We want a benchtop glue dispensing gantry robot for workshops that still seal housings with silicone by hand.
It has to stand on an ordinary bench and use the cartridges, needles and pendants that these workshops already stock.

1. Volume is 500 machines a year. Cost to make: no more than €2,000 each.
2. It must lay a bead anywhere in a space of 300 x 300 x 100 mm, at up to 500 mm/s across and 300 mm/s up and down.
3. It carries 10 kg of work and fixture. The vertical axis takes 3 kg of extra tooling besides the dispensing head.
4. The needle returns to a taught point within 0.1 mm.
5. It takes 310 ml cartridges, 49.5 mm across and 215 mm long, with an M15 x 1.5 spout 13 mm long. An operator changes them without tools. Needles have Luer lock hubs to ISO 80369-7.
6. The glue is driven at up to 5 bar. Whatever holds air over the cartridge must stand 9 bar. House air is 6 bar, through 6 mm tube.
7. Power is 230 V through an IEC 60320 C14 inlet, 350 W at most. Existing teach pendants plug into a 9-pin D-sub socket (RS-232).
8. The bench space is 650 mm wide and 650 mm deep. An extraction hood hangs 850 mm above the bench, and a cartridge must be changeable under it. Two people lift the machine, so 45 kg at most.
9. At an emergency stop or power loss the vertical axis holds its load, the glue stops and the air over the cartridge is let out.
10. Silicone drips must not reach the guides. The electronics must be reachable without dismantling any axis.

## Design

**What moves, and what stands still**

The table load is the heavy one: 10 kg, against 3 kg on the vertical axis. Three layouts are open. A cantilever arm would carry the head at the end of 300 mm of overhang. A travelling bridge leaves the work still, but needs a drive on each side or it racks. A fixed bridge with the work sliding beneath needs one drive per axis and two plain columns. I take the fixed bridge.

Its price is depth. A 300 mm table with 309 mm of travel sweeps 609 mm, more than the 520 mm base. So the table is 190 wide and 150 deep, with M4 holes, and sweeps 459 mm. Larger fixtures overhang it. With 100 N at the edge of a 300 mm fixture, the moment is 100 x 0.15 = 15 N m. Over rails 54 mm apart that is 278 N, shared by two guide blocks rated at 2.8 kN each.

**One drive, used three times**

At 500 mm/s a 10 mm lead screw turns at 3,000 rpm, where a cheap stepper has little torque left. A 20-tooth pulley on a 3 mm pitch belt gives 60 mm a turn, so 500 rpm. The cost target settles the rest: open-loop NEMA 23 steppers instead of servos, and the same motor size, pulley, idler, belt wedge and home switch on all axes.

The motor gives 1.2 N m on a 9.55 mm pitch radius, 125 N at rest, and about half at speed, so I count on 60 N.

- Y moves about 11 kg. At 3 m/s² that takes 33 N plus drag.
- X moves about 9 kg, for 27 N plus drag.
- Z lifts head and tooling, 5 kg or 49 N. At 1 m/s² it needs 54 N, which leaves only 6 N for drag. Z must accelerate gently with full tooling.

The belt is set to 35 N a run. That puts 70 N on the shaft, 16 mm from the flange: 1.1 N m, where the motor bears 75 N at 20 mm, or 1.5 N m. The pulley has no hub, to keep the belt that close. With equal runs one goes slack above 70 N of pull, but at the motor's end of X and Y at 35 x 900 / 805 = 39 N. So the controller must limit acceleration to the 3 m/s² above, less if drag passes 6 N, and to 1 m/s² on Z. That asks for 54 N plus drag at most, not the motor's full 125 N. With Z high, the upper run is short and its 49 N adds 49 x (381 - 54) / 435 = 37 N to the shaft: 107 N, or 1.7 N m, is too much. Z's belt needs a lower tension, to be worked out before release.

A belt doesn't hold a load by itself. The Z motor therefore has a spring-applied brake of 1 N m, which is 105 N at the belt.

**Keeping it straight and light**

A 10 mm steel base plate would weigh 440 x 520 x 10 x 7.85e-6 = 18 kg, a poor start towards 45 kg. I use hollow 6063 extrusions for side rails, columns, beam and Z housing. At 500 a year the two side rails alone use 520 m of one profile. Seats, shelves, nut slots and tray guides come with the section. The mill cuts what must be true: rail seats, a lip beside each rail, and the motor's pilot, in one set-up.

The Y bed is thin, only 30 mm to the top of its cover, so its supports matter. Taken alone (about 6,000 mm⁴) with 110 N between cross members 190 mm apart, it sags 110 x 190³ / (48 x 70,000 x 6,000) = 0.04 mm. With only the two outer members, 380 mm apart, it would sag 0.3 mm and the needle's gap would change along the stroke. Hence three members.

The beam is an open channel for the drive in front of a closed box, because the head hangs well forward and twists it. All 9 kg at the needle, 165 mm ahead of the rails, makes about 14.5 N m, or 135 N on each of four blocks. Dowels set columns, cross members and Y bed square.

**Air round the cartridge, glue through a valve**

A cartridge's plastic wall shouldn't carry 5 bar, so an aluminium barrel surrounds it and air stands on both sides of the wall. At 9 bar the thinnest sealed part of the barrel, 0.8 mm, sees 0.9 x 25 / 0.8 = 28 MPa. The cap's 4 mm top sees about 1.24 x 0.9 x (25/4)² = 44 MPa, roughly double at the fitting's hole. Both are low for 6061-T6. The cap unscrews by hand, by a knurl that isn't in the model yet, and its seal opens while four turns of thread still hold.

Pinching a tube or just venting the barrel would let the bead tail off. I put a needle valve directly under the collar. A 12 mm piston less its 3 mm rod gives 106 mm² x 0.5 MPa = 53 N to open, against a spring of 22 to 30 N. Without air, 22 N faces 3.5 N of glue pressure and an estimated 10 to 14 N of seal drag. It closes, with little to spare.

The rod is hardened 420 stainless, the seat acetal. Round parts are turned, valve blocks milled from 6061 bar, and the needle fittings are 303 stainless because they are handled daily.

**Drips, leads and hoses**

Covers overlap every rail. The Y saddle's wings dip under the cover's skirts, so a drip has no straight way in.

The Z motor, brake and switch leads and three air tubes run in a bought chain of 60 mm radius on top of the beam. All the bridge's leads first climb inside the left column. A box on that column holds regulator, gauge and valves. A normally closed valve vents the barrel whenever current is lost.

Supply, drivers and board stand on a galvanised tray that slides under ribs of the side rails. With the rear panel off it draws out, and the axes stay put.

**Assembly and service**

The side rails and the first cross member go together on dowels, then come the console, the other cross members and the deck. The Y unit is built on its bed. The beam is built on the bench, lowered into notches in the columns and screwed through their outer walls. Then come the Z unit, chain, head, air box and, last, the tray and rear panel. Belt wedges tighten through the saddles. A hatch in the beam reaches the X motor's plug, but half of the motor lies inside the column, so it comes out only with the beam lifted. A motor clear of the column would widen the bridge. That stays open: if the buyer counts motors as electronics, the bridge must widen.

**Check against the brief**

1. Cost: not costed; parts and labour must still be priced against the €2,000. The shared stepper drive, extruded profiles and laser-cut sheet serve it.
2. Space: met, with 309 x 309 x 107 mm between buffers. Its middle lies 12 mm in front of the table's, so a 300 mm fixture must be set forward to suit. Speed: 500 and 300 rpm at the motors, within the torque estimate, to be tested under load.
3. Payloads: met on the table. Z holds its load, but lifting full tooling at about 1 m/s² is to be tested, with 6 N left for drag.
4. Return within 0.1 mm: to be tested. There are no encoders, so a lost step goes unseen until the next homing.
5. Cartridge: it fits, 49.5 mm in a 50 mm bore, 1 mm under the cap; the change without tools is met once the cap has its knurl. Needles: met for hubs up to 6.8 mm wide, which pass the nut; wider ones in stock would need another nut. The cartridge stands 21 mm out of the open barrel for a hand to grip.
6. 9 bar: met by calculation for barrel and cap, to be proved by a pressure test. The valve that feeds and vents the barrel is rated for 10 bar, since a type for 8 would fall 1 short. It may have a narrower bore, so the venting time is to be measured. The regulator can be set to 8 bar at most, which doesn't tell what it stands, so its pressure rating, like that of tube and fittings, is to be checked against the 9 bar. House air: met, with a 6 mm push-in inlet. Glue at 5 bar: met, with 6 bar ahead of a regulator for 0.5 to 8.
7. Power: met. The board fuses the 24 V side at 7.5 A, or 180 W, behind a 350 W supply. Inlet and pendant socket: met, a C14 and a 9-pin D-sub on RS-232.
8. Footprint: met without plugs, about 565 x 585 mm over air box and console, which leaves 65 mm behind for the mains plug. A 300 mm fixture, set forward, sweeps 609 mm and passes the console by about 10, which leaves some 55 for the plug. The pendant's plug starts only 26 mm behind the fixture's front and takes from that, so angled plugs must be chosen to fit. The fixture would cover a stop and push buttons on the console's slope and could catch a hand that reaches for them. So the stop sits on the console's right end and the buttons on its left, 70 mm outside the fixture's path. Height: about 700 mm with the hose, Z raised. A cartridge lifts out at about 760 mm with the head low, but would need some 870 mm with it high, so the head must be lowered for the change. Mass: 37.5 kg estimated, to be weighed.
9. Holding: met at rest, 105 N against 49 N. The brake takes 20 ms, so a head stopped in full descent may run on about 20 mm. Its full 105 N also slackens one run of the belt, which could then jump teeth and drop the head. So a keeper under the Z unit's top plate reaches round the motor's pulley, 0.6 mm off the belt's back. A tooth is over 1 mm high, so a slack run can't climb out. That stop is still to be tested. Glue stop and venting: met with house air on, since both valves lose current and the air then helps the spring to close. Without air the spring closes alone, and its small margin is to be tested with old seals.
10. Drips: met by the overlaps, with covers 76 and 115 mm wide over rails that span 66. Electronics: met by the tray for supply, drivers and board. The home switches lie under their axes' covers, which must come off first.

design.py (build123d, millimetres) builds the pieces and their assembly, and ends with product, the parts list, where each made piece names the folder of its shop programs. Its other words: bodies: what moves as one, the first standing still; joins: how the copies of a body hold; joints: a tree, each at 0 in the pose drawn; stops: copies that meet at the end of a range; loops: pins that close a linkage; couples: gears, screws, belts and cables; springs: their two ends; cables: drawn only; order: each copy with the way it comes from, and how far; show: about six seconds of the product at work; carries: the load of its use; yearly: how many are made in a year; spec: the ratings, loads, sizes and flows of such a product; drives: what moves each axis; tools: tool points with their payload. Part 1 of 4:

FILE: design.py
"""Benchtop glue dispensing gantry robot, 300 x 300 x 100 mm, with a head for 310 ml cartridges."""

import math
from functools import cache
from types import SimpleNamespace

from build123d import *

# Heights count from the underside of the base, depths from the seam behind the console.

# Stock sheet and plate
BOX_SHEET, PANEL_SHEET, DECK_SHEET = 1.52, 1.9, 3.04
THIN_PLATE, END_PLATE, PLATE, THICK_PLATE = 4.76, 6.35, 7.94, 9.53
LEAD_IN = 0.5  # chamfer at the mouth of a bore
PRESS = 0.03  # ground steel in a reamed hole in aluminium
DOWEL_D, DOWEL_L, DOWEL_IN, DOWEL_SLIP = 4, 10, 6, 4.03  # ISO 2338, pressed into one piece and a slip fit in the other

# ISO metric screws, by thread size
PITCH = {3: 0.5, 4: 0.7, 5: 0.8, 6: 1, 10: 1, 15: 1.5}  # M10 and M15 are fine threads
CLEAR = {3: 3.4, 4: 4.5, 5: 5.5, 6: 6.6}
COUNTERBORE = {3: 6.1, 4: 7.5, 5: 9.5, 6: 11}
COUNTERSINK = 6.72  # ISO 10642 M3
CAP_HEAD = {3: 5.5, 4: 7, 5: 8.5, 6: 10}
CAP_KEY = {3: 2.5, 4: 3, 5: 4, 6: 5}

# Base
BASE_W, BASE_L, BASE_H = 440, 520, 115
FOOT_H, FOOT_D, FOOT_SEAT, FOOT_X, FOOT_Y = 15, 30, 4.2, 176, (55, 465)
SIDE_W, SIDE_WALL, SIDE_INNER = 30, 3.5, 4.5
SLOT_Z, TOP_SLOT = (26, 104), 15.5
SLOT_MOUTH, SLOT_LIP, SLOT_W, SLOT_DEEP = 6.4, 2, 11, 6.5  # slot 6, for M6 slot nuts
SILL_W, SILL_H, SHELF_W, SHELF_H = 70, 8, 52, 9  # inner flanges of the side rail
CROSS_L, CROSS_W, CROSS_H, CROSS_Y = 372, 40, 20, (20, 210, 400)
CROSS_BOLT_X, CROSS_BOLT_Y, CROSS_SINK = 177, 10, 8.5
DECK_Z = BASE_H - DECK_SHEET
CROSS_Z = DECK_Z - CROSS_H
DECK_W = BASE_W - 2 * SIDE_W - 1
TRAY_W, TRAY_FRONT, TRAY_LIP, TRAY_SCREW = 332, 25, (200, 22), (80, 22)  # a drawer, which comes out to the rear
TRAY_PLAY, RUNNER_W, RUNNER_OVER, RUNNER_T = 0.5, 3.5, 4.5, 2  # the side rails' ribs over its edges
TRAY_Z = SILL_H + PANEL_SHEET
BEND_RELIEF = 3 * PANEL_SHEET  # beside their lips, tray and tie stop short of the bend
INTAKE_AT, INTAKE_SLOT, INTAKE_PITCH, INTAKE_SLOTS = (110, 125), (60, 4), 10, 12  # in the tray
FRONT_TIE_LIP, FRONT_TIE_SCREW = (230, 24), (157, 14)
HARNESS_D, HARNESS_Z, HARNESS_TAIL = 24, 60, 23  # way from the base into the left column, sleeved across the side rail
HARNESS = {"X motor": (6, 3, 5), "Z motor": (0, 7, 5), "X home": (0, -1, 3), "Z home": (8.3, -2.5, 3), "brake": (4, -5, 3),
           "solenoid": (-1.5, -7.5, 4), "barrel air": (-6, 2, 4), "purge": (-6, -4, 4), "earth": (-5.5, 7, 2.5)}  # back, up, diameter
REAR_PORTS = [(25.5, 110.5), (40, 4)]  # in from the side, and up

# Console
CONSOLE_L = BASE_W - 2 * DECK_SHEET
APRON_Y, APRON_H, NOSE_Y, NOSE_Z = -40, 43, -57, (58, 74)
CONSOLE_SLOPE, CONSOLE_WALL, CONSOLE_FLANGE = 45, 3, 6
BROW_Y = NOSE_Y + (BASE_H - NOSE_Z[1]) / math.tan(math.radians(CONSOLE_SLOPE))
CONSOLE_PORTS = [(-4.5, 92), (-4.5, 31), (-16, 109.5), (-52, 70), (-35, 5)]
CONSOLE_TOP_X, CONSOLE_LOW_X, CONSOLE_LOW_Z = (-160, -60, 60, 160), (-100, 0, 100), 23
BUTTON_AT, STOP_AT = [(-22, 30), (-22, 57), (-22, 84)], (-26, 66)  # on the console's left and right ends, clear of a 300 mm fixture
BUTTON_HOLE, STOP_HOLE = 19.2, 16.2
SOCKET_X, ROCKER_X, APRON_MID = -143, 143, 23
DSUB_PITCH, DSUB_CUT = 25, (19, 10)  # IEC 60807-3, shell size E
POWER_CUT, PURGE_CUT, RELIEF_D, RELIEF_IN = (28.7, 22), (19.2, 13), 3.5, 1.1
ROCKER_WAY_X, ROCKER_WAY_Z, ROCKER_WAY_DEEP, ROCKER_WAY_R = (128, 168), (8, 44), 9, 6.5  # through the rear flange, for the receptacles

# Electrics
SUPPLY_AT, SUPPLY_SIZE, SUPPLY_HOLES = (92, 330), (115, 215, 30), (25, 75)
DRIVE_X, DRIVE_Y, DRIVE_SIZE, DRIVE_HOLE, DRIVE_FOOT = -85, (250, 345, 440), (118, 75.5, 34), 55, 4
BOARD_AT, BOARD_SIZE, BOARD_HOLES, STANDOFF_H = (-20, 120), (170, 110, 1.6), (80, 50), 10
BOARD_Z = SILL_H + STANDOFF_H
HATCH_SIZE, HATCH_OPENING, HATCH_SCREWS = (190, 150), (178, 118), (70, 68)
BOARD_SOCKETS = {
    "24 V in": (66, 47), "Y power": (24, 47), "X power": (11, 47), "Z power": (-2, 47),
    "Y step": (-38, 48), "X step": (-52, 48), "Z step": (-66, 48),
    "Y home": (-78, 28), "X home": (-78, 12), "Z home": (-78, -4), "brake": (-78, -20),
    "pendant": (-62, -48), "buttons": (-22, -48), "stop": (26, -48), "air box": (48, -48), "fan": (66, -48),
}
FEED_HEADER_PITCH, FEED_HEADER_H = 5.08, 12  # Phoenix MSTBVA 2.5, for the 24 V from the supply
FAN_AT, FAN_SIZE, FAN_DEEP, FAN_HOLES = (70, 62), 60, 25, 25
GRILLE_R, GRILLE_SLOT, GRILLE_ROWS = 28, 4.5, range(-21, 22, 7)
INLET_AT, INLET_CUT, INLET_HOLES, INLET_DEEP = (140, 66), (27.5, 32), 20, 34  # IEC 60320 C14
TRAY_EARTHS, PANEL_EARTH, DECK_EARTH = [(130, 470), (130, 56), (-60, 500)], (112, 28), (-40, 470)
CONSOLE_EARTH, CROSS_EARTH_X, BEAM_EARTH = (178, 0, 18), 130, (229, 5.5)
LOCK_WASHER, EARTH_TAG = 0.5, (16, 0.8)

# Bridge
COLUMN_W, COLUMN_D, COLUMN_H, COLUMN_WALL, COLUMN_Y = 32, 110, 456, 4, 443
COLUMN_X = (BASE_W + COLUMN_W) / 2
BRIDGE_W = BASE_W + 2 * COLUMN_W
COLUMN_BOLT_Y, PLUG_HOLE, NOTCH_R = 37, 12, 3.5
COLUMN_DOWEL, BED_DOWEL_Y, BED_DOWEL_L = (42, 40), -12, 14  # the dowels that keep X square to Y
ACCESSORY_Z = 130  # two screws in each column's inner wall
CAP_SCREW_Y = 25
BELT_WINDOWS = [(22, 46), (25, 22)]  # in a column's front, behind the X cover: over the pulley, and for the spanner
PROFILE_W, PROFILE_WALL, LIP_V, PORT_V = 96, 4, 41, 44  # Y bed, beam and Z housing
BEAM_L = BRIDGE_W - 2 * COLUMN_WALL
BEAM_Y, BEAM_Z = 423, COLUMN_H - PROFILE_W / 2
BEAM_BACK, BEAM_PORTS = -70.7, (20, -10, -65)
NOTCH_Y = (COLUMN_WALL - COLUMN_D / 2, BEAM_Y - BEAM_BACK - COLUMN_Y)
BEAM_WINDOW, BEAM_HATCH, BEAM_HATCH_U, BEAM_HATCH_SCREWS = (118, 59), (99, 80), 170, (42, 35)  # in the beam's back, at the X motor
COVER_W, COVER_T, COVER_SCREW_V, X_COVER_SCREW = 76, 5, 15.5, 246
COVER_RIM, COVER_RIB = 3, 7  # on its back: along the edges, and under the screws
X_RISER_OUT, X_RISER_SCREW, DOWEL_V = 49.5, 45, 20

# The drive that all three axes share: u along the travel, v across it, w up from the profile's floor
TRENCH_W, LEDGE, HIGH_SEAT, LIP_TOP = 27.2, 2, 12, 24
INNER_V, OUTER_V = 17, 37  # rows of screws each side of a rail
RAIL_V, RAIL_W, RAIL_H, RAIL_PITCH, RAIL_SINK = 27, 12, 8, 25, 4.5  # miniature rail, size 12
DATUM_V, DATUM_LIP, IDLER_BAY = RAIL_V - RAIL_W / 2, 1.5, 44  # each rail lies against a milled lip, which ends at the idler
BLOCK_W, BLOCK_H, BLOCK_HOLE_V = 27, 13, 10
STANDARD_BLOCK, LONG_BLOCK = SimpleNamespace(length=34.7, steel=21.7, hole=7.5), SimpleNamespace(length=45.4, steel=32.4, hole=10)
EDGE_V, EDGE_W, EDGE_H = RAIL_V - BLOCK_W / 2, 1.6, 2  # a milled edge under each saddle, for the blocks of one rail
SADDLE_T, SADDLE_SINK, RISER_IN = 8.5, 3.5, 40.5
BUFFER_H, BUFFER_SEAT = 10, 3.5
TEETH, BELT_PITCH, BELT_W, BELT_MID = 20, 3, 15, 12  # HTD 3M
PITCH_R = TEETH * BELT_PITCH / (2 * math.pi)
BELT_BACK, BELT_LAND = 0.8, 0.38
PULLEY_FACE, PULLEY_RIM, PULLEY_RIM_D = 16.8, 1, 23
PULLEY_L = PULLEY_FACE + 2 * PULLEY_RIM
MOTOR_W, MOTOR_L, MOTOR_FLANGE, MOTOR_HOLES, MOTOR_PILOT, SHAFT_D, SHAFT_L = 56.4, 56, 5, 47.14 / 2, 38.1, 8, 21  # NEMA 23
MOTOR_REAR, ROTOR_D, SHAFT_FLAT, TAP_WAY = 14, 36, 15, 4.3
BRAKE_D, BRAKE_L, BRAKE_DISC, TOP_SOCKET = 56, 29, (44, 3, 7), 36.5  # spring-applied, on the Z motor's rear shaft
BEARING_BORE, BEARING_D, BEARING_W, SHIM_T, SPACER_D = 5, 11, 5, 0.5, 6.8  # 685
FORK_W, FORK_H, FORK_GAP, FORK_NOSE, FORK_THROAT, FORK_BACK = 22, 23.6, 20, 6, 13, 28
EAR_W, EAR_H, EAR_U, EAR_SLOT = 41, 5.5, 20.5, (7.4, 3.6)
ANCHOR_L, ANCHOR_H, ANCHOR_U = 8, 15, 35
CLAMP_L, CLAMP_V, CLAMP_LOW, CLAMP_FLOOR, CLAMP_SCREW = 22, (-6, 12.8), 0.8, 4.3, (7, -2)
JAW_W, JAW_T, JAW_WEDGE, JAW_GROOVES, JAW_GROOVE, JAW_SCREW_V = 12, 7, 10, 8, 2.38, 5.2
FLAG_D, FLAG_L, FLAG_IN, FLAG_W = 3, 22, 6, 8.5  # the flag runs at the height of the sensor's beam
SWITCH_SCREWS, SWITCH_BASE, SWITCH_SLOT = (7, 13.5), 3, (7, 14)  # the slot passes the sensor's plug

# Y unit and table
Y_MID, Y_BED_L, Y_WALL_TOP = 250, 492, 10.5
Y_COVER_W, Y_COVER_TOP, Y_COVER_T, Y_SKIRT_W, Y_SKIRT_H = 115, 27, 2.2, 7.5, 8.5
Y_BED_PORT, Y_COVER_PORT, Y_END_STEP = (PORT_V, 4.5), (53.5, 22.5), 12
Y_RISER_V, Y_RISER_W = (58.5, 68), (5, 30)
Y_TUNNEL_W, Y_TUNNEL_TOP, Y_NOTCH = 26.4, 20, (19, 25)
TABLE_W, TABLE_L, TABLE_SCREW, TABLE_SINK, TABLE_GRID = 190, 150, (32, 63), 4.3, (43, 25)

# Z unit
Z_Y, Z_MID, Z_ENDS, Z_BACK = 341, 447, (-136, 142), -20
Z_PORTS, Z_COVER_BACK = (20, -15.5), 34.5
MOTOR_BOX_L, MOTOR_BOX_BACK, MOTOR_BOX_PORTS, MOTOR_BOX_SCREWS = 80, -74, (-24, -70), (78, 126)
MOTOR_WINDOW, WINDOW_R, LEAD_NOTCH, LEAD_NOTCH_V, BRAKE_HOLE, LEAD_HOLE = (81, 58), 5, (13, 15), 33.5, 57.5, 13
END_SINK = END_PLATE - 3
KEEPER_GAP, KEEPER_W, KEEPER_H, KEEPER_LEG, KEEPER_SCREW = 0.6, 32, 14, 6, 10  # round the Z motor's pulley, between its rims
TOOL_W, TOOL_H, TOOL_BACK, TOOL_SCREW_V, TOOL_SCREW_PITCH = 106, 191, 42, 45.5, 34
TOOL_SINK, TOOL_TAPS_V, TOOL_TAPS_U = 5.3, 31, (-80.5, -118, -155.5)

# Cable chain
LINKS, LINK_PITCH, LINK_H, LINK_W, CHAIN_R, CHAIN_END_L = 20, 25, 20, 52, 60, 30
CHAIN_Y, CHAIN_FIXED_X, CHAIN_MOVING_X = 446, -128, 10
CHAIN_Z = COLUMN_H + LINK_H / 2
CHAIN_SCREW = (21, 12)
LEAD_TIE, LEAD_TIE_AT, TUBE_TIE = 12, (27.5, 9), 11.8  # bundles, drawn tight
TUBE_TIES = [((-106, 355, 508), (-0.43, -0.76, -0.49)), ((-86, 203, 416), (0.58, -0.46, -0.64))]  # place and way, on carriage and head
LYING_LINKS = 5  # these never leave the beam
BRACKET_X, BRACKET_OUT, BRACKET_H, BRACKET_SCREW_X, BRACKET_SCREW_Z = (-23, 2), 58, 17, (-17, -4), 584.5
BRACKET_Y, BRACKET_Z = Z_Y - MOTOR_BOX_BACK, CHAIN_Z + 2 * CHAIN_R - LINK_H / 2 - PANEL_SHEET
BEAM_SLOT_AT, BEAM_SLOT, BEAM_HOLE_U, BEAM_HOLE = (-174, 455), (26, 15), COLUMN_X, 20

# Head: heights count from the underside of the valve
NEEDLE_Y, VALVE_Z = 238, 259
MOUNT_W, MOUNT_TOP, MOUNT_SLOT, MOUNT_BOLTS, MOUNT_SINK, MOUNT_STEP = 57, 130, (37, 91), (39, 75), 5, (10.5, 1)
RING_W, RING_FRONT, FOOT_FRONT, FOOT_NOSE, SLIP = 80, 34, 16, 42, 0.2
KNURL_SLIP = 0.8  # the collar's knurl stands proud, and passes through the ring plate
VALVE_D, LOBE_AT, LOBE_D, LOBE_BLEND, FEED_D = 29, (7.5, 10), 14, 7, 3.5
BODY_H, CYLINDER_H, VALVE_CAP_H, STEM_H = 26, 35, 8, 27.5
STEM_D = LOBE_D - 0.4
FEED_POCKET, STEM_POCKET, ADAPTER_POCKET, OUTLET_POCKET, AIR_WAY, ROD_CONE = 7, (5.1, 0.75), 8.5, 6.1, (5.2, 1.5), 1
STEM_BORE, STEM_PORT_R, COLLAR_SCREW_R, COLLAR_SCREW_HOLE, COLLAR_SCREW_Z = 2.8, 9.3, 15.3, 4.3, 13  # glue way and screw stand side by side on the stem
STUD_RELIEF = (1.4, 1.6)  # off the diameter, and wide
TIE_R, TIE_SINK = 10.5, 6
ROD_D, ROD_L, ROD_TIP, GLAND_D, GLAND_H, CHAMBER_D, CHAMBER_TOP, CROSS_FEED_H = 3, 40, 12.2, 5.5, 3, 6.5, 19, 15.5
SEAT_D, SEAT_H, SEAT_BORE, SEAT_CONE, SEAT_PLAY, OUTLET_BORE = 8, 6.5, 1.5, 2.6, 0.05, 2
SEAT_GROOVE, SEAT_GROOVE_AT = (6.4, 1.3), 4.85
SEAT_LEAD_ANGLE, SEAT_LEAD_L = 20, 1.1  # ISO 3601-2 lead-in for the seat's O-ring
PISTON_GROOVE, VALVE_SPRING_D, SPRING_WIRE = (9.5, 2), 8, 0.9
BORE_D, BORE_L, PISTON_H, PISTON_AT, VALVE_LIFT, RING_POCKET = 12, 28, 8, 43, 2, 1.15
PORT_FACE, PORT_SPOT, PORT_H, PORT_DEEP, PORT_THREAD = 13.5, 9.5, (12, 4), 8.5, 5.5
OUTLET_D, OUTLET_AF, OUTLET_L, OUTLET_HEX, OUTLET_THREAD = 14, 12, 17, 8, 6.5
OUTLET_TAPPED, OUTLET_DRILLED = OUTLET_THREAD + 1.5, OUTLET_THREAD + 3  # in the valve body
LUER_D, LUER_L, LUER_IN, LUER_DEEP, LUER_LUGS = 4, 8.5, 6, 7.5, (7.8, 1)  # ISO 80369-7, 6 % taper
NEEDLE_HUB = (6, 12)
ADAPTER_D, ADAPTER_GRIP, ADAPTER_STUD, ADAPTER_THREAD = 12, 4, 8, 6
NUT_L, NUT_FLOOR, NUT_CONE, NUT_HOLE, NEEDLE_L = 16, 7.5, (8.5, 2), 6.8, 21
BARREL_D, BARREL_BORE, BARREL_L, BARREL_IN, BARREL_PITCH = 53, 50, 180, 14, 1
BARREL_PILOT, BARREL_THREAD, THREAD_RELIEF, BARREL_GROOVE, BARREL_SEAL_AT = (51.6, 6), 7, 2.5, (53.9, 2), 11.7  # at each end
COLLAR_D, COLLAR_H, BOSS_D, BOSS_H = 56, 46.5, 38, 12
COLLAR_FLOOR, SPOUT_FLOOR, SPOUT_RELIEF, SPOUT_POCKET = 18.5, 2.5, (17.5, 5.5), (20, 1.55)  # socket for the cartridge's spout
CAP_H, CAP_DEEP = 40, 36
CARTRIDGE_D, CARTRIDGE_L, SPOUT_D, SPOUT_L = 49.5, 215, 15, 13  # 310 ml cartridge with an M15 x 1.5 spout
STROKE_THREAD, STROKE_HEAD = 24, (7, 9)
VALVE_CAP_AT = BODY_H + CYLINDER_H
COLLAR_AT = VALVE_CAP_AT + STEM_H
BARREL_AT = COLLAR_AT + COLLAR_H - BARREL_IN
CAP_AT = BARREL_AT + BARREL_L - BARREL_IN
NUT_AT = -OUTLET_L - ADAPTER_GRIP - 1 - NUT_L

# Air box
AIR_W, AIR_D, AIR_H, AIR_GAP = 56, 100, 220, 2.5  # the gap clears the beam's screws
AIR_Y, AIR_Z = 436, COLUMN_H - AIR_H / 2
AIR_X = -BRIDGE_W / 2 - AIR_GAP - AIR_W
GAUGE_UP, REGULATOR_UP, PURGE_UP, GAUGE_D, REGULATOR_NECK = 66, -17, -94, 40, 30
AIR_OUTLETS, AIR_INLET, AIR_VENT, BULKHEAD_D = [(-8, 20), (22, 20), (7, 32)], (21, 32), (27, 13), 12  # back from the middle, and in from the outer side
LID_W, LID_LIP, LID_SCREW, LID_BOLTS, AIR_LEAD_AT = 96, 15, (38, 47), (30, 75), (7, -68)
AIR_LEADS = {"solenoid": (2.6, -1.5, 4), "barrel air": (-2.6, -1.5, 4), "purge": (0, 3, 4)}  # back, down, diameter
SOLENOID_AT, SOLENOID_W, SOLENOID_T, SOLENOID_OUT, SOLENOID_EXHAUST = (10, 20), 27, 18, (-9.5, 9.5), (-16, 16)
REGULATOR_W, REGULATOR_PORTS = 36, [(4, -11), (-11, 2), (-11, 11)]
VENT_VALVE, VENT_VALVE_COIL, VENT_VALVE_UP, VENT_VALVE_SCREW = (22, 20, 18), 28, 62, 7.5  # on the rear wall
INLET_BODY, BRANCH_L, BRANCH_LEG, SUPPLY_LEAN = 12, 35, 6.5, 45
G_EIGHTH, G_PITCH = 9.73, 0.907  # ISO 228 G1/8
VALVE_ELBOW, SOLENOID_ELBOW, BULKHEAD_ELBOW, VENT_ELBOW = (11, 16), (14, 21), (12, 24), (10.5, 17)  # height of the tube's axis, and reach
CAP_FITTING_H, WING_L, WING_TURN, ELBOW_LEAN, STOP_DISC = 14.5, 10, 40, 40, (40, 0.8)

UP, DOWN, LEFT, RIGHT, FRONT, BACK = (0, 0, 1), (0, 0, -1), (-1, 0, 0), (1, 0, 0), (0, -1, 0), (0, 1, 0)
STAND, HANG = (Align.CENTER, Align.CENTER, Align.MIN), (Align.CENTER, Align.CENTER, Align.MAX)
SIDES = (-1, 1)

BASE = Pos(0, 0, FOOT_H)
LONG_AXIS = dict(rail=450, buffer=20, saddle=96, block=STANDARD_BLOCK, blocks=(-25, 25), clamp_u=0, switch=176, idler=-201, motor=219)
Y = SimpleNamespace(name="Y", on="frame", moves="table", floor=-3, seat=2.5, clamp=Y_TUNNEL_TOP, at=-54, speed=500, **LONG_AXIS)
X = SimpleNamespace(name="X", on="frame", moves="carriage", floor=-4, seat=HIGH_SEAT, clamp=HIGH_SEAT + BLOCK_H, at=0, speed=500, **LONG_AXIS)
Z = SimpleNamespace(name="Z", on="carriage", moves="head", floor=-4, seat=HIGH_SEAT, clamp=HIGH_SEAT + BLOCK_H, at=-11, speed=300,
                    rail=200, buffer=10, saddle=58, block=LONG_BLOCK, blocks=(0,), clamp_u=-12, switch=59.5, idler=-92, motor=95.5)
Y.frame = BASE * Plane((0, Y_MID, BASE_H - Y.floor), BACK, UP).location
X.frame = BASE * Plane((0, BEAM_Y, BEAM_Z), LEFT, FRONT).location
Z.frame = BASE * Plane((0, Z_Y, Z_MID), UP, FRONT).location
AXES = (Y, X, Z)
for _axis in AXES:
    _axis.slide = _axis.frame * Pos(_axis.at, 0, 0)
    _axis.flange = _axis.frame * Pos(_axis.motor, 0, _axis.floor)
    _axis.rotor = _axis.flange * Rot(0, 0, (_axis.motor - _axis.idler) % BELT_PITCH * 360 / (TEETH * BELT_PITCH))  # in mesh with the belt
    _axis.pulley = _axis.rotor * Pos(0, 0, BELT_MID - _axis.floor)
    _axis.reach = (_axis.rail - RAIL_PITCH - _axis.buffer - _axis.saddle) / 2  # from mid-travel to a buffer
HEAD = BASE * Pos(0, NEEDLE_Y, VALVE_Z)
AIR = BASE * Plane((AIR_X, AIR_Y, AIR_Z), BACK, RIGHT).location
APRON = Pos(0, APRON_Y, APRON_MID) * Rot(90, 0, 0)
REAR = BASE * Plane((0, BASE_L + PANEL_SHEET, 0), RIGHT, FRONT).location
X_RISER_TOP = BEAM_Y - Z_Y + Z_BACK
MOUNT_BACK = Z_Y - TOOL_BACK - THICK_PLATE - NEEDLE_Y
MOUNT_FACE = MOUNT_BACK - THICK_PLATE
LID_H = AIR_H - 2 * BOX_SHEET
BRANCH_Y = INLET_BODY - LID_H / 2
PLUG_WAY = tuple(Vector(*LOBE_AT).normalized())
PLUG_AT = tuple(Vector(*LOBE_AT, CROSS_FEED_H) + Vector(PLUG_WAY) * LOBE_D / 2)
STEM_PORT, COLLAR_SCREW = [tuple(Vector(PLUG_WAY) * r)[:2] for r in (STEM_PORT_R, COLLAR_SCREW_R)]
STEM_WAY = tuple((Vector(*LOBE_AT, 0) - Vector(*STEM_PORT, STEM_H - STEM_POCKET[1])).normalized())
JAW_TOP = BELT_MID + JAW_W / 2


# ---------------------------------------------------------------- features and patterns


def facing(point, way=UP):
    """A place at the point, with its z axis along the way."""
    return Plane(origin=point, z_dir=way).location


def corners(a, b, z=0, about=(0, 0)):
    """The four points at plus and minus a and b."""
    return [(about[0] + i * a, about[1] + j * b, z) for i in SIDES for j in SIDES]


def raised(points, way, by):
    return [tuple(Vector(p) + Vector(way) * by) for p in points]


def span(a0, a1, b0, b1, mode=Mode.ADD):
    """A rectangle between two pairs of edges, in the open sketch."""
    with Locations(((a0 + a1) / 2, (b0 + b1) / 2)):
        Rectangle(abs(a1 - a0), abs(b1 - b0), mode=mode)


def slab(x0, x1, y0, y1, z0, z1, mode=Mode.ADD):
    """A box between three pairs of faces, in the open part."""
    with Locations(((x0 + x1) / 2, (y0 + y1) / 2, (z0 + z1) / 2)):
        Box(abs(x1 - x0), abs(y1 - y0), abs(z1 - z0), mode=mode)


def round_bar(d, z0, z1, mode=Mode.ADD):
    with Locations((0, 0, (z0 + z1) / 2)):
        Cylinder(d / 2, abs(z1 - z0), mode=mode)


def hexagon(flats, z0, z1, mode=Mode.ADD):
    with BuildSketch(Plane.XY.offset(z0)) as section:
        RegularPolygon(flats / 2, 6, major_radius=False)
    extrude(section.sketch, amount=z1 - z0, mode=mode)


def turned(*steps):
    """Revolves an outline of (diameter, z) about the z axis."""
    with BuildSketch(Plane.XZ) as outline:
        with BuildLine():
            Polyline(*[(d / 2, z) for d, z in steps], close=True)
        make_face()
    revolve(outline.sketch, Axis.Z)


def drawn(section, x0, x1):
    """A length of an extruded section, along x."""
    extrude(Plane.YZ.offset(x0) * section, amount=x1 - x0, dir=RIGHT)


def drilled(mouths, way, d, depth):
    """Holes that go in against the way."""
    with Locations(*[facing(p, way) for p in mouths]):
        Cylinder(d / 2, depth, align=HANG, mode=Mode.SUBTRACT)


def tapped(mouths, way, size, depth):
    """Blind threads, drilled three pitches deeper."""
    drilled(mouths, way, size - PITCH[size], depth + 3 * PITCH[size])
    drilled(mouths, way, size, depth)


def counterbored(mouths, way, size, sink, depth):
    drilled(mouths, way, CLEAR[size], depth)
    drilled(mouths, way, COUNTERBORE[size], sink)


def dowel_seats(mouths, way):
    """Blind, and reamed for a press fit."""
    drilled(mouths, way, DOWEL_D - 0.2, DOWEL_IN + 0.6)
    drilled(mouths, way, DOWEL_D - PRESS, DOWEL_IN)


def lead_in(mouth, way, d):
    with Locations(facing(mouth, way)):
        Cone(d / 2, d / 2 + LEAD_IN, LEAD_IN, align=HANG, mode=Mode.SUBTRACT)


def bent_section(sheet, *points):
    """Sheet bent at an inner radius of its thickness; the points run anticlockwise along its outside."""
    inward = [(Vector(b) - Vector(a)).normalized().rotate(Axis.Z, 90) * sheet for a, b in zip(points, points[1:])]
    inner = [Vector(p) + a + b for p, a, b in zip(points, [Vector(), *inward], [*inward, Vector()])]
    with BuildSketch() as section:
        Polygon(*points, *[(round(p.X, 2), round(p.Y, 2)) for p in inner[::-1]], align=None)
        for knees, radius in ((inner, sheet), (points, 2 * sheet)):
            fillet([v for v in section.vertices() if any(v.distance_to(p) < 0.01 for p in knees[1:-1])], radius)
    return section.sketch


def rail_holes(axis, w):
    """Along both rails; the first two and the last two carry the buffers."""
    count = axis.rail // RAIL_PITCH
    return [((k - (count - 1) / 2) * RAIL_PITCH, s * RAIL_V, w) for k in range(count) for s in SIDES]


def block_holes(axis, w):
    return [p for u in axis.blocks for s in SIDES for p in corners(axis.block.hole, BLOCK_HOLE_V, w, (u, s * RAIL_V))]


def clamp_holes(axis, sink):
    return [(axis.clamp_u + s * CLAMP_SCREW[0], CLAMP_SCREW[1], axis.seat + BLOCK_H + SADDLE_T - sink) for s in SIDES]


def wedge_v(w):
    """The sloping face between a belt clamp and its jaw, at a height."""
    return PITCH_R - BELT_LAND - JAW_T + (JAW_TOP - w) * math.tan(math.radians(JAW_WEDGE))


def pair(u, v, w):
    return [(u, s * v, w) for s in SIDES]


def ports(u, heights):
    """Screw ports in the side walls of an axis profile."""
    return [p for w in heights for p in pair(u, PORT_V, w)]


def beam_screws(x):
    """In a column's outer wall."""
    return [(x, BEAM_Y - COLUMN_Y - w, BEAM_Z + v) for _, v, w in ports(0, BEAM_PORTS)]


def z_mounts(w):
    """Where the Z housing is screwed to the risers of the X saddle."""
    return corners(X_RISER_SCREW, OUTER_V, w, (BEAM_Z - Z_MID, 0))


def box_mounts(w):
    return [p for u in MOTOR_BOX_SCREWS for p in pair(u, OUTER_V, w)]


def tie_holes(z):
    return [(TIE_R * math.cos(math.radians(a)), TIE_R * math.sin(math.radians(a)), z) for a in (0, 120, 240)]


def board_holes(z, about=(0, 0)):
    return [*corners(*BOARD_HOLES, z, about), (about[0] + 42, about[1] + BOARD_HOLES[1], z),
            (about[0] - 20, about[1] + BOARD_HOLES[1], z), (about[0], about[1] - BOARD_HOLES[1], z)]


def grille_slots():
    """The middle and the length of each slot behind the fan."""
    return [((FAN_AT[0], FAN_AT[1] + y), round(2 * math.sqrt(GRILLE_R**2 - y**2))) for y in GRILLE_ROWS]


def drive_holes(z):
    return [(DRIVE_X + s * DRIVE_HOLE, y, z) for y in DRIVE_Y for s in SIDES]


def mount_holes(y):
    """Where the foot plate and the ring plate are screwed to the head's back plate."""
    return [(s * MOUNT_W / 3, y, z) for z in (-PLATE / 2, MOUNT_TOP - PLATE / 2) for s in SIDES]


def solenoid_holes(z):
    return [(SOLENOID_AT[0] + 9, SOLENOID_AT[1] + s * 8, z) for s in SIDES]


# ---------------------------------------------------------------- base


def side_rail_section():
    """Across: in from the outer face."""
    inner, runner = SIDE_W - SIDE_INNER, (BASE_W - TRAY_W) / 2 - TRAY_PLAY
    with BuildSketch() as section:
        span(0, SIDE_W, 0, BASE_H)
        fillet(section.vertices().group_by(Axis.X)[0], 2)
        span(SIDE_WALL, inner, 4, BASE_H - 9.5, Mode.SUBTRACT)
        span(inner, SILL_W, 0, SILL_H)
        span(runner - RUNNER_W, runner + RUNNER_OVER, SILL_H, TRAY_Z + TRAY_PLAY + RUNNER_T)
        span(runner, SILL_W, SILL_H, TRAY_Z + TRAY_PLAY, Mode.SUBTRACT)
        span(1, SLOT_DEEP + 3, SLOT_Z[0], COLUMN_DOWEL[1] + 5)  # for the column's dowels
        span(inner, SHELF_W, CROSS_Z - SHELF_H, CROSS_Z)
        span(inner, SIDE_W + 3.5, DECK_Z - 3, DECK_Z)  # carries the deck's edge
        for z in SLOT_Z:
            span(1, SLOT_DEEP + 3, z - 8.5, z + 8.5)
            span(0, SLOT_LIP, z - SLOT_MOUTH / 2, z + SLOT_MOUTH / 2, Mode.SUBTRACT)
            span(SLOT_LIP, SLOT_DEEP, z - SLOT_W / 2, z + SLOT_W / 2, Mode.SUBTRACT)
        span(TOP_SLOT - SLOT_MOUTH / 2, TOP_SLOT + SLOT_MOUTH / 2, BASE_H - SLOT_LIP, BASE_H, Mode.SUBTRACT)
        span(TOP_SLOT - SLOT_W / 2, TOP_SLOT + SLOT_W / 2, BASE_H - SLOT_DEEP, BASE_H - SLOT_LIP, Mode.SUBTRACT)
    return section.sketch


def make_right_side_rail():
    with BuildPart() as rail:
        drawn(side_rail_section(), 0, BASE_L)
        drilled([(y + s * CROSS_BOLT_Y, BASE_W / 2 - CROSS_BOLT_X, CROSS_Z) for y in CROSS_Y for s in SIDES], UP, 6, SHELF_H)
        drilled([(FRONT_TIE_SCREW[1], BASE_W / 2 - FRONT_TIE_SCREW[0], SILL_H)], UP, 4, SILL_H)
        dowel_seats([(y, BASE_W / 2 - CROSS_BOLT_X, CROSS_Z) for y in CROSS_Y], UP)
        dowel_seats([(COLUMN_Y + s * COLUMN_DOWEL[0], 0, COLUMN_DOWEL[1]) for s in SIDES], FRONT)
        drilled([(y, BASE_W / 2 - FOOT_X, SILL_H) for y in FOOT_Y], UP, 5, SILL_H)
        tapped([(BASE_L, *p) for p in REAR_PORTS], RIGHT, 4, 10)
    return rail.part


def make_left_side_rail():
    with BuildPart() as rail:
        mirror(make_right_side_rail(), about=Plane.XZ)
        drilled([(COLUMN_Y, 0, HARNESS_Z)], BACK, HARNESS_D, SIDE_W)
    return rail.part


def make_cross_member():
    with BuildPart() as bar:
        Box(CROSS_L, CROSS_W, CROSS_H, align=STAND)
        counterbored(corners(CROSS_BOLT_X, CROSS_BOLT_Y, CROSS_H), UP, 6, CROSS_SINK, CROSS_H)
        tapped([(s * OUTER_V, 0, CROSS_H) for s in SIDES], UP, 4, 10)
        drilled([(s * CROSS_BOLT_X, 0, CROSS_H) for s in SIDES], UP, DOWEL_SLIP, CROSS_H)
        dowel_seats([(s * OUTER_V, BED_DOWEL_Y, CROSS_H) for s in SIDES], UP)
        tapped([(CROSS_EARTH_X, CROSS_W / 2, CROSS_H / 2)], BACK, 4, 7)
        drilled([(x, CROSS_W / 2, CROSS_H / 2) for x in CONSOLE_TOP_X], BACK, CLEAR[4], CROSS_W)
    return bar.part


def make_deck():
    with BuildPart() as deck:
        with BuildSketch():
            span(-DECK_W / 2, DECK_W / 2, 0.5, BASE_L - 0.5)
            with Locations((0, Y_MID + Y.motor - 9)):
                RectangleRounded(MOTOR_W + 4, MOTOR_W + 22, 2, mode=Mode.SUBTRACT)  # for the Y motor and the switch lead
        extrude(amount=DECK_SHEET)
        drilled([(s * OUTER_V, y, DECK_SHEET) for y in (*CROSS_Y, CROSS_Y[-1] + BED_DOWEL_Y) for s in SIDES], UP, CLEAR[5], DECK_SHEET)
        drilled([(s * INNER_V, Y_MID + Y.idler - ANCHOR_U, DECK_SHEET) for s in SIDES], UP, CLEAR[5], DECK_SHEET)  # for the anchor screws' tips
        drilled([(*DECK_EARTH, 0)], DOWN, 4, DECK_SHEET)
    return deck.part


def make_front_tie():
    """Joins the side rails' sills in front of the tray, and holds the foot of the console."""
    (wide, high), deep = FRONT_TIE_LIP, TRAY_FRONT - 1
    with BuildPart() as tie:
        drawn(bent_section(PANEL_SHEET, (0, high), (0, 0), (deep, 0)), -wide / 2, wide / 2)
        slab(-TRAY_W / 2, TRAY_W / 2, BEND_RELIEF, deep, 0, PANEL_SHEET)
        drilled([(s * FRONT_TIE_SCREW[0], FRONT_TIE_SCREW[1], 0) for s in SIDES], DOWN, 5.2, PANEL_SHEET)
        drilled([(x, 0, CONSOLE_LOW_Z - SILL_H) for x in CONSOLE_LOW_X], FRONT, 5.2, PANEL_SHEET)
    return tie.part


def make_floor_tray():
    """Carries supply, drivers and board. With the rear panel off it draws out."""
    wide, high = TRAY_LIP
    with BuildPart() as tray:
        drawn(bent_section(PANEL_SHEET, (TRAY_FRONT, 0), (BASE_L, 0), (BASE_L, high)), -wide / 2, wide / 2)
        slab(-TRAY_W / 2, TRAY_W / 2, TRAY_FRONT, BASE_L - BEND_RELIEF, 0, PANEL_SHEET)
        drilled([(s * TRAY_SCREW[0], BASE_L, TRAY_SCREW[1] - SILL_H) for s in SIDES], BACK, 5.4, PANEL_SHEET)
        drilled(corners(*SUPPLY_HOLES, 0, SUPPLY_AT), DOWN, CLEAR[4], PANEL_SHEET)
        drilled(drive_holes(0), DOWN, 5.4, PANEL_SHEET)
        drilled(corners(*HATCH_SCREWS, 0, BOARD_AT), DOWN, 5.4, PANEL_SHEET)
        drilled([(*p, 0) for p in TRAY_EARTHS], DOWN, 4, PANEL_SHEET)
        with BuildSketch():
            with Locations(BOARD_AT):
                RectangleRounded(*HATCH_OPENING, 3)
            with Locations(INTAKE_AT), GridLocations(0, INTAKE_PITCH, 1, INTAKE_SLOTS):
                SlotOverall(*INTAKE_SLOT)
        extrude(amount=PANEL_SHEET, mode=Mode.SUBTRACT)
    return tray.part


def make_board_hatch():
    """Carries the controller board, and comes out downward."""
    with BuildPart() as hatch:
        with BuildSketch():
            RectangleRounded(*HATCH_SIZE, 5)
        extrude(amount=PANEL_SHEET)
        drilled(corners(*HATCH_SCREWS), DOWN, 4.8, PANEL_SHEET)
        drilled(board_holes(0), DOWN, CLEAR[3], PANEL_SHEET)
    return hatch.part


def make_rear_panel():
    with BuildPart() as panel:
        with BuildSketch():
            RectangleRounded(BASE_W, BASE_H, 2, align=(Align.CENTER, Align.MIN))
            for middle, length in grille_slots():
                with Locations(middle):
                    SlotOverall(length, GRILLE_SLOT, mode=Mode.SUBTRACT)
            with Locations(INLET_AT):
                RectangleRounded(*INLET_CUT, 2, mode=Mode.SUBTRACT)
        extrude(amount=PANEL_SHEET)
        drilled([(s * (BASE_W / 2 - t), z, 0) for t, z in REAR_PORTS for s in SIDES], DOWN, 4.8, PANEL_SHEET)
        drilled([(*PANEL_EARTH, 0)], DOWN, 4, PANEL_SHEET)
        drilled([(s * TRAY_SCREW[0], TRAY_SCREW[1], 0) for s in SIDES], DOWN, 5.2, PANEL_SHEET)
        drilled(corners(FAN_HOLES, FAN_HOLES, 0, FAN_AT), DOWN, CLEAR[4], PANEL_SHEET)
        drilled([(INLET_AT[0] + s * INLET_HOLES, INLET_AT[1], 0) for s in SIDES], DOWN, 4.2, PANEL_SHEET)
    return panel.part


def console_outline():
    with BuildSketch() as outline:
        Polygon((0, 0), (0, BASE_H), (BROW_Y, BASE_H), (NOSE_Y, NOSE_Z[1]), (NOSE_Y, NOSE_Z[0]), (APRON_Y, APRON_H), (APRON_Y, 0), align=None)
        fillet([v for v in outline.vertices() if v.X < 0 and v.Y > 0], 5)
        fillet(outline.vertices().group_by(Axis.Y)[0].sort_by(Axis.X)[0], 2)
    return outline.sketch


def console_section():
    outline = console_outline()
    upper, lower = CONSOLE_PORTS[0][1], CONSOLE_PORTS[1][1]
    with BuildSketch() as section:
        add(outline)
        offset(outline, -CONSOLE_WALL, mode=Mode.SUBTRACT)
        span(-CONSOLE_FLANGE, 0, 0, BASE_H)  # rear flanges
        span(-CONSOLE_FLANGE, 0, lower, upper, Mode.SUBTRACT)
        with Locations(*CONSOLE_PORTS):
            Circle(3.8)
    return section.sketch


def rocker_cutout():
    """With corner reliefs, which the rocker's rim hides"""
    with BuildSketch() as cut:
        Rectangle(*POWER_CUT)
        with GridLocations(POWER_CUT[0] - 2 * RELIEF_IN, POWER_CUT[1] - 2 * RELIEF_IN, 2, 2):
            Circle(RELIEF_D / 2)
    return cut.sketch


def make_console():
    with BuildPart() as console:
        drawn(console_section(), -CONSOLE_L / 2, CONSOLE_L / 2)
        extrude(Pos(ROCKER_X, 0, 0) * APRON * rocker_cutout(), amount=CONSOLE_WALL, dir=BACK, mode=Mode.SUBTRACT)
        with BuildSketch(Plane(Pos(SOCKET_X, 0, 0) * APRON)):
            RectangleRounded(*DSUB_CUT, 2.5)
            with GridLocations(DSUB_PITCH, 0, 2, 1):
                Circle(CLEAR[3] / 2)
        extrude(amount=-CONSOLE_WALL, mode=Mode.SUBTRACT)
        with BuildSketch(Plane.XZ) as way:
            span(*ROCKER_WAY_X, *ROCKER_WAY_Z)
            fillet(way.vertices(), ROCKER_WAY_R)
        extrude(amount=ROCKER_WAY_DEEP, mode=Mode.SUBTRACT)
        drilled([(x, 0, CROSS_Z + CROSS_H / 2) for x in CONSOLE_TOP_X] + [(x, 0, CONSOLE_LOW_Z) for x in CONSOLE_LOW_X], BACK, 4, CONSOLE_FLANGE)
        drilled([CONSOLE_EARTH], BACK, 4, CONSOLE_FLANGE)
        for s in SIDES:
            tapped([(s * CONSOLE_L / 2, *p) for p in CONSOLE_PORTS], (s, 0, 0), 3, 6)
    return console.part


def console_end(controls, d):
    with BuildPart() as end:
        extrude(console_outline(), amount=DECK_SHEET, dir=UP)
        drilled([(*p, 0) for p in CONSOLE_PORTS], DOWN, CLEAR[3], DECK_SHEET)
        drilled([(*p, 0) for p in controls], DOWN, d, DECK_SHEET)
    return end.part


def make_left_console_end():
    return console_end(BUTTON_AT, BUTTON_HOLE)


def make_right_console_end():
    return console_end([STOP_AT], STOP_HOLE)


# ---------------------------------------------------------------- the drive that the axes share


def axis_floor(axis, stock):
    """Floor, belt trench and rail seats, in the open sketch; seats and lips are extruded with stock for milling."""
    span(-PROFILE_W / 2 + 1, PROFILE_W / 2 - 1, axis.floor, LEDGE)
    span(-TRENCH_W / 2, TRENCH_W / 2, 0, LEDGE, Mode.SUBTRACT)
    for s in SIDES:
        span(s * DATUM_V, s * (DATUM_V + RAIL_W), 0, axis.seat + stock)
        span(s * (DATUM_V - DATUM_LIP), s * (DATUM_V + stock), 0, axis.seat + DATUM_LIP)


def drive_features(axis):
    """Room and holes for rails, motor, idler fork, anchor and home switch, in the open part."""
    thick, motor_holes = LEDGE - axis.floor, corners(MOTOR_HOLES, MOTOR_HOLES, axis.seat, (axis.motor, 0))
    with BuildSketch(Plane.XY.offset(LEDGE)) as bay:
        span(2 * axis.idler, axis.idler, -IDLER_BAY / 2, IDLER_BAY / 2)
        fillet(bay.vertices(), NOTCH_R)
    extrude(bay.sketch, amount=axis.seat + DATUM_LIP, mode=Mode.SUBTRACT)
    drilled([(axis.motor, 0, LEDGE)], UP, MOTOR_PILOT + 0.1, thick)
    drilled(motor_holes, UP, 4, axis.seat - axis.floor)
    if axis.seat == HIGH_SEAT:
        tapped(rail_holes(axis, axis.seat), UP, 3, 6)
        drilled(motor_holes, UP, TAP_WAY, axis.seat - LEDGE)
    else:
        drilled(rail_holes(axis, axis.seat), UP, 3, axis.seat - axis.floor)
    drilled(pair(axis.idler - EAR_U, INNER_V, LEDGE) + pair(axis.idler - ANCHOR_U, INNER_V, LEDGE), UP, 3, thick)
    drilled([(axis.switch + u, 0, 0) for u in SWITCH_SCREWS], UP, 3, -axis.floor)
    with BuildSketch() as slot:
        with Locations((axis.switch, 0)):
            SlotOverall(*SWITCH_SLOT[::-1], rotation=90)
    extrude(slot.sketch, amount=axis.floor, mode=Mode.SUBTRACT)


def channel_section(axis, back, corner, port_heights, stock):
    """Beam and Z housing: a channel for the rails in front of a closed box."""
    half = PROFILE_W / 2
    with BuildSketch() as section:
        span(-half, half, back, LIP_TOP)
        fillet(section.vertices().group_by(Axis.Y)[0], corner)
        fillet(section.vertices().group_by(Axis.Y)[-1], 2)
        span(PROFILE_WALL - half, half - PROFILE_WALL, back + PROFILE_WALL, LIP_TOP, Mode.SUBTRACT)
        axis_floor(axis, stock)
        for s in SIDES:
            for w in port_heights:
                span(s * LIP_V, s * (half - 2), max(w - 4, back + 2) if w - back > 8 else back + 2, w + 4 if abs(w - axis.floor) > 8 else axis.floor)
            for w in (-8, 10):
                span(s * (half - 0.5), s * half, w - 0.6, w + 0.6, Mode.SUBTRACT)  # trim lines
    return section.sketch


def make_idler_fork():
    low, high = BELT_MID - FORK_H / 2, BELT_MID + FORK_H / 2
    with BuildPart() as fork:
        slab(-FORK_BACK, FORK_NOSE, -FORK_W / 2, FORK_W / 2, low, high)
        slab(-FORK_BACK, -FORK_THROAT, -EAR_W / 2, EAR_W / 2, LEDGE, LEDGE + EAR_H)
        slab(-FORK_THROAT, FORK_NOSE, -FORK_W, FORK_W, BELT_MID - FORK_GAP / 2, BELT_MID + FORK_GAP / 2, Mode.SUBTRACT)
        with BuildSketch(Plane.XY.offset(LEDGE)):
            with Locations((-EAR_U, -INNER_V), (-EAR_U, INNER_V)):
                SlotOverall(*EAR_SLOT)
        extrude(amount=EAR_H, mode=Mode.SUBTRACT)
        drilled([(0, 0, high)], UP, BEARING_BORE - PRESS, FORK_H)
        drilled([(-FORK_BACK, 0, BELT_MID)], LEFT, 4, FORK_BACK - FORK_THROAT)
    return fork.part


def make_tension_anchor():
    """Its screw sets 35 N in each strand: 70 N, 16 mm from the flange of a motor that bears 75 N at 20 mm."""
    with BuildPart() as anchor:
        Box(ANCHOR_L, EAR_W, ANCHOR_H, align=STAND)
        drilled(pair(0, INNER_V, ANCHOR_H), UP, CLEAR[3], ANCHOR_H)
        drilled([(-ANCHOR_L / 2, 0, BELT_MID - LEDGE)], LEFT, CLEAR[4], ANCHOR_L)
    return anchor.part


def belt_clamp(top):
    """A set screw through the saddle, at 0.4 N m, drives the toothed wedge down, which presses the belt's back on the outer wall."""
    wall = PITCH_R + BELT_BACK
    with BuildPart() as clamp:
        slab(-CLAMP_L / 2, CLAMP_L / 2, *CLAMP_V, CLAMP_LOW, top)
        with BuildSketch(Plane.YZ):
            Polygon((wedge_v(CLAMP_FLOOR), CLAMP_FLOOR), (wall, CLAMP_FLOOR), (wall, top), (wedge_v(top), top), align=None)
        extrude(amount=CLAMP_L, both=True, mode=Mode.SUBTRACT)
        tapped([(s * CLAMP_SCREW[0], CLAMP_SCREW[1], top) for s in SIDES], UP, 3, 7)
        drilled([(CLAMP_L / 2, 0, FLAG_W)], RIGHT, FLAG_D - 0.2, FLAG_IN + 1.5)
        drilled([(CLAMP_L / 2, 0, FLAG_W)], RIGHT, FLAG_D - PRESS, FLAG_IN)
    return clamp.part


def make_belt_clamp():
    return belt_clamp(X.clamp)


def make_low_belt_clamp():
    return belt_clamp(Y.clamp)


def make_clamp_jaw():
    half, thin = JAW_W / 2, JAW_T - JAW_W * math.tan(math.radians(JAW_WEDGE))
    with BuildPart() as jaw:
        with BuildSketch(Plane.YZ):
            Polygon((-half, -JAW_T), (half, -thin), (half, 0), (-half, 0), align=None)
        extrude(amount=CLAMP_L / 2, both=True)
        with GridLocations(BELT_PITCH, 0, JAW_GROOVES, 1):
            Cylinder(JAW_GROOVE / 2, JAW_W, rotation=(90, 0, 0), mode=Mode.SUBTRACT)
    return jaw.part


def saddle_section(out, top, stock):
    """X and Z: a plate on the guide blocks, with two risers that reach round the cover."""
    low = HIGH_SEAT + BLOCK_H
    with BuildSketch() as section:
        span(-out, out, low, top + stock)
        span(-RISER_IN, RISER_IN, low + SADDLE_T, top + stock, Mode.SUBTRACT)
        for s in SIDES:
            span(s * EDGE_V, s * RISER_IN, low - stock, low + SADDLE_T)
        span(-EDGE_V - stock, EDGE_W - EDGE_V, low - EDGE_H, low)
    return section.sketch


def saddle_features(axis):
    top = axis.seat + BLOCK_H + SADDLE_T
    counterbored(block_holes(axis, top), UP, 3, SADDLE_SINK, SADDLE_T)
    drilled([(axis.clamp_u, JAW_SCREW_V, top)], UP, 4, SADDLE_T)
    if axis is Y:
        with Locations(*clamp_holes(axis, 0)):
            CounterSinkHole(CLEAR[3] / 2, COUNTERSINK / 2, counter_sink_angle=90)
    else:
        counterbored(clamp_holes(axis, 0), UP, 3, SADDLE_SINK, SADDLE_T)


# ---------------------------------------------------------------- Y unit


def y_bed_section(stock=0):
    with BuildSketch() as section:
        axis_floor(Y, stock)
        for s in SIDES:
            span(s * LIP_V, s * PROFILE_W / 2, Y.floor, Y_WALL_TOP)
    return section.sketch


def make_y_bed():
    with BuildPart() as bed:
        drawn(y_bed_section(), -Y_BED_L / 2, Y_BED_L / 2)
        drive_features(Y)
        drilled([p for y in CROSS_Y for p in pair(y - Y_MID, OUTER_V, LEDGE)], UP, 4.8, LEDGE - Y.floor)
        drilled(pair(CROSS_Y[-1] + BED_DOWEL_Y - Y_MID, OUTER_V, LEDGE), UP, DOWEL_SLIP, LEDGE - Y.floor)
        for s in SIDES:
            tapped(pair(s * Y_BED_L / 2, *Y_BED_PORT), (s, 0, 0), 4, 9)
    return bed.part


def y_cover_section():
    half = Y_COVER_W / 2
    with BuildSketch() as section:
        span(-half, half, Y_COVER_TOP - Y_SKIRT_H, Y_COVER_TOP)
        span(Y_SKIRT_W - half, half - Y_SKIRT_W, 0, Y_COVER_TOP - Y_COVER_T, Mode.SUBTRACT)
        fillet(section.vertices(), 1)
    return section.sketch

def make_y_cover():
    with BuildPart() as cover:
        drawn(y_cover_section(), -Y_BED_L / 2, Y_BED_L / 2)
        for s in SIDES:
            tapped(pair(s * Y_BED_L / 2, *Y_COVER_PORT), (s, 0, 0), 3, 6.5)
    return cover.part


def make_y_end_plate():
    with BuildPart() as plate:
        with BuildSketch() as outline:
            span(-PROFILE_W / 2, PROFILE_W / 2, Y.floor + 0.3, Y_END_STEP)
            span(-Y_COVER_W / 2, Y_COVER_W / 2, Y_END_STEP, Y_COVER_TOP)
            fillet(outline.vertices(), 1)
        extrude(amount=THIN_PLATE)
        for (v, w), size in ((Y_BED_PORT, 4), (Y_COVER_PORT, 3)):
            drilled([(s * v, w, 0) for s in SIDES], DOWN, CLEAR[size], THIN_PLATE)
    return plate.part


def y_saddle_section(stock=0):
    """The wings dip under the cover's skirts, so that drips can't reach the rails."""
    low = Y.seat + BLOCK_H
    shoulder = Y_COVER_W / 2 - Y_SKIRT_W - 1
    with BuildSketch() as section:
        span(-shoulder, shoulder, low, low + SADDLE_T)
        span(-Y_TUNNEL_W / 2, Y_TUNNEL_W / 2, 0, Y_TUNNEL_TOP, Mode.SUBTRACT)
        span(-EDGE_V - stock, EDGE_W - EDGE_V, low - EDGE_H, Y_TUNNEL_TOP)
        for s in SIDES:
            span(s * EDGE_V, s * RISER_IN, low - stock, low + SADDLE_T)
            span(s * (LIP_V + 0.5), s * Y_RISER_V[1], Y_WALL_TOP + 1, Y_COVER_TOP - Y_SKIRT_H - 1)
            span(s * Y_RISER_V[0], s * Y_RISER_V[1], Y_RISER_W[0], Y_RISER_W[1] + stock)
    return section.sketch


def make_y_saddle():
    with BuildPart() as saddle:
        drawn(y_saddle_section(), -Y.saddle / 2, Y.saddle / 2)
        with BuildSketch():
            with GridLocations(Y.saddle, 0, 2, 1):
                RectangleRounded(2 * Y_NOTCH[0], Y_NOTCH[1], 4)  # clears the idler
        extrude(amount=Y_RISER_W[1], mode=Mode.SUBTRACT)
        saddle_features(Y)
        tapped(corners(*TABLE_SCREW, Y_RISER_W[1]), UP, 4, 8)
    return saddle.part


def make_table():
    with BuildPart() as table:
        with BuildSketch():
            RectangleRounded(TABLE_L, TABLE_W, 2)
        extrude(amount=PLATE)
        counterbored(corners(*TABLE_SCREW, PLATE), UP, 4, TABLE_SINK, PLATE)
        with GridLocations(*TABLE_GRID, 4, 7):
            Hole(4 / 2)
    return table.part


# ---------------------------------------------------------------- bridge


def column_section():
    with BuildSketch() as section:
        RectangleRounded(COLUMN_W, COLUMN_D, 2)
        Rectangle(COLUMN_W - 2 * COLUMN_WALL, COLUMN_D - 2 * COLUMN_WALL, mode=Mode.SUBTRACT)
        with GridLocations(5, COLUMN_D, 3, 2):
            Rectangle(1.2, 1, mode=Mode.SUBTRACT)  # trim lines
        with GridLocations(COLUMN_W, 36, 2, 2):
            Rectangle(1, 1.2, mode=Mode.SUBTRACT)
    return section.sketch


def make_right_column():
    """The beam lies in a notch of the inner wall, against its milled rear edge, and is screwed through the outer wall."""
    half = COLUMN_W / 2
    bolts = [(half, s * COLUMN_BOLT_Y, z) for z in SLOT_Z for s in SIDES]
    with BuildPart() as column:
        extrude(column_section(), amount=COLUMN_H)
        with BuildSketch(Plane.YZ.offset(-half)) as notch:
            span(*NOTCH_Y, COLUMN_H - PROFILE_W, COLUMN_H + PROFILE_W)
            fillet(notch.vertices(), NOTCH_R)
        extrude(amount=COLUMN_WALL, mode=Mode.SUBTRACT)
        with BuildSketch(Plane.XZ.offset(COLUMN_D / 2)), Locations((-half, BEAM_Z)):
            for deep, high in BELT_WINDOWS:
                RectangleRounded(2 * deep, high, NOTCH_R)
        extrude(amount=-COLUMN_WALL, mode=Mode.SUBTRACT)
        drilled(bolts, RIGHT, CLEAR[6], COLUMN_W)
        drilled(bolts, RIGHT, PLUG_HOLE, COLUMN_WALL)
        drilled(pair(-half, *COLUMN_DOWEL), LEFT, DOWEL_SLIP, COLUMN_WALL)
        drilled(pair(-half, COLUMN_BOLT_Y, ACCESSORY_Z), LEFT, 4, COLUMN_WALL)
        drilled(beam_screws(half), RIGHT, CLEAR[4], COLUMN_WALL)
        drilled([(X_COVER_SCREW - COLUMN_X, -COLUMN_D / 2, BEAM_Z + s * COVER_SCREW_V) for s in SIDES], FRONT, 3, COLUMN_WALL)
    return column.part


def make_left_column():
    on_wall = lambda points: [(-COLUMN_W / 2, AIR_Y - COLUMN_Y + p[0], AIR_Z + p[1]) for p in points]
    with BuildPart() as column:
        mirror(make_right_column(), about=Plane.YZ)
        drilled([(COLUMN_W / 2, 0, HARNESS_Z)], RIGHT, HARNESS_D, COLUMN_WALL)
        drilled(on_wall(corners(*LID_BOLTS)), LEFT, 4, COLUMN_WALL)
        drilled(on_wall([AIR_LEAD_AT]), LEFT, LEAD_HOLE, COLUMN_WALL)
    return column.part


def make_column_cap():
    with BuildPart() as cap:
        with BuildSketch():
            RectangleRounded(COLUMN_W, COLUMN_D, 2)
        extrude(amount=PANEL_SHEET)
        drilled(pair(0, CAP_SCREW_Y, 0), DOWN, CLEAR[3], PANEL_SHEET)
    return cap.part


def beam_section(stock=0):
    return channel_section(X, BEAM_BACK, 4, BEAM_PORTS, stock)


def make_beam():
    top = -PROFILE_W / 2
    with BuildPart() as beam:
        drawn(beam_section(), -BEAM_L / 2, BEAM_L / 2)
        drive_features(X)
        for s in SIDES:
            tapped(ports(s * BEAM_L / 2, BEAM_PORTS), (s, 0, 0), 4, 10)
        drilled([(x, top, BEAM_Y - y) for x, y, _ in corners(COLUMN_X, CAP_SCREW_Y, 0, (0, COLUMN_Y))], FRONT, 3, PROFILE_WALL)
        drilled([(CHAIN_SCREW[0] - CHAIN_FIXED_X, top, BEAM_Y - CHAIN_Y + s * CHAIN_SCREW[1]) for s in SIDES], FRONT, 4, PROFILE_W / 2 - LIP_V)
        drilled([(BEAM_HOLE_U, -top, BEAM_Y - BEAM_SLOT_AT[1])], BACK, BEAM_HOLE, PROFILE_WALL)  # the harness comes up the column
        drilled([(BEAM_EARTH[0], -top, BEAM_EARTH[1])], BACK, 4, PROFILE_WALL)
        with BuildSketch(Plane((-BEAM_SLOT_AT[0], top, BEAM_Y - BEAM_SLOT_AT[1]), RIGHT, BACK)):
            SlotOverall(*BEAM_SLOT)
        extrude(amount=PROFILE_WALL, mode=Mode.SUBTRACT)
        with BuildSketch(Plane.XY.offset(BEAM_BACK)), Locations((BEAM_L / 2, 0)):
            RectangleRounded(2 * BEAM_WINDOW[0], BEAM_WINDOW[1], WINDOW_R)
        extrude(amount=PROFILE_WALL, mode=Mode.SUBTRACT)
        drilled(corners(*BEAM_HATCH_SCREWS, BEAM_BACK, (BEAM_HATCH_U, 0)), DOWN, 3, PROFILE_WALL)
    return beam.part


def make_beam_hatch():
    """Behind it a hand reaches the X motor's plug, and the leads on their way from the column to the chain."""
    with BuildPart() as hatch:
        with BuildSketch():
            RectangleRounded(*BEAM_HATCH, 3)
        extrude(amount=PANEL_SHEET)
        drilled(corners(*BEAM_HATCH_SCREWS), DOWN, 3.8, PANEL_SHEET)
    return hatch.part


def cover_section():
    with BuildSketch() as section:
        span(-COVER_W / 2, COVER_W / 2, 0, COVER_T)
        fillet(section.vertices().group_by(Axis.Y)[-1], 2)
        fillet(section.vertices().group_by(Axis.Y)[0], 0.5)
        span(COVER_RIM - COVER_W / 2, COVER_W / 2 - COVER_RIM, 0, COVER_T / 2, Mode.SUBTRACT)
        for s in SIDES:
            span(s * COVER_SCREW_V - COVER_RIB / 2, s * COVER_SCREW_V + COVER_RIB / 2, 0, COVER_T)
    return section.sketch


def axis_cover(length, screw_u):
    with BuildPart() as cover:
        drawn(cover_section(), -length / 2, length / 2)
        drilled(corners(screw_u, COVER_SCREW_V, COVER_T), UP, 3.8, COVER_T)
    return cover.part


def make_x_cover():
    return axis_cover(BRIDGE_W, X_COVER_SCREW)
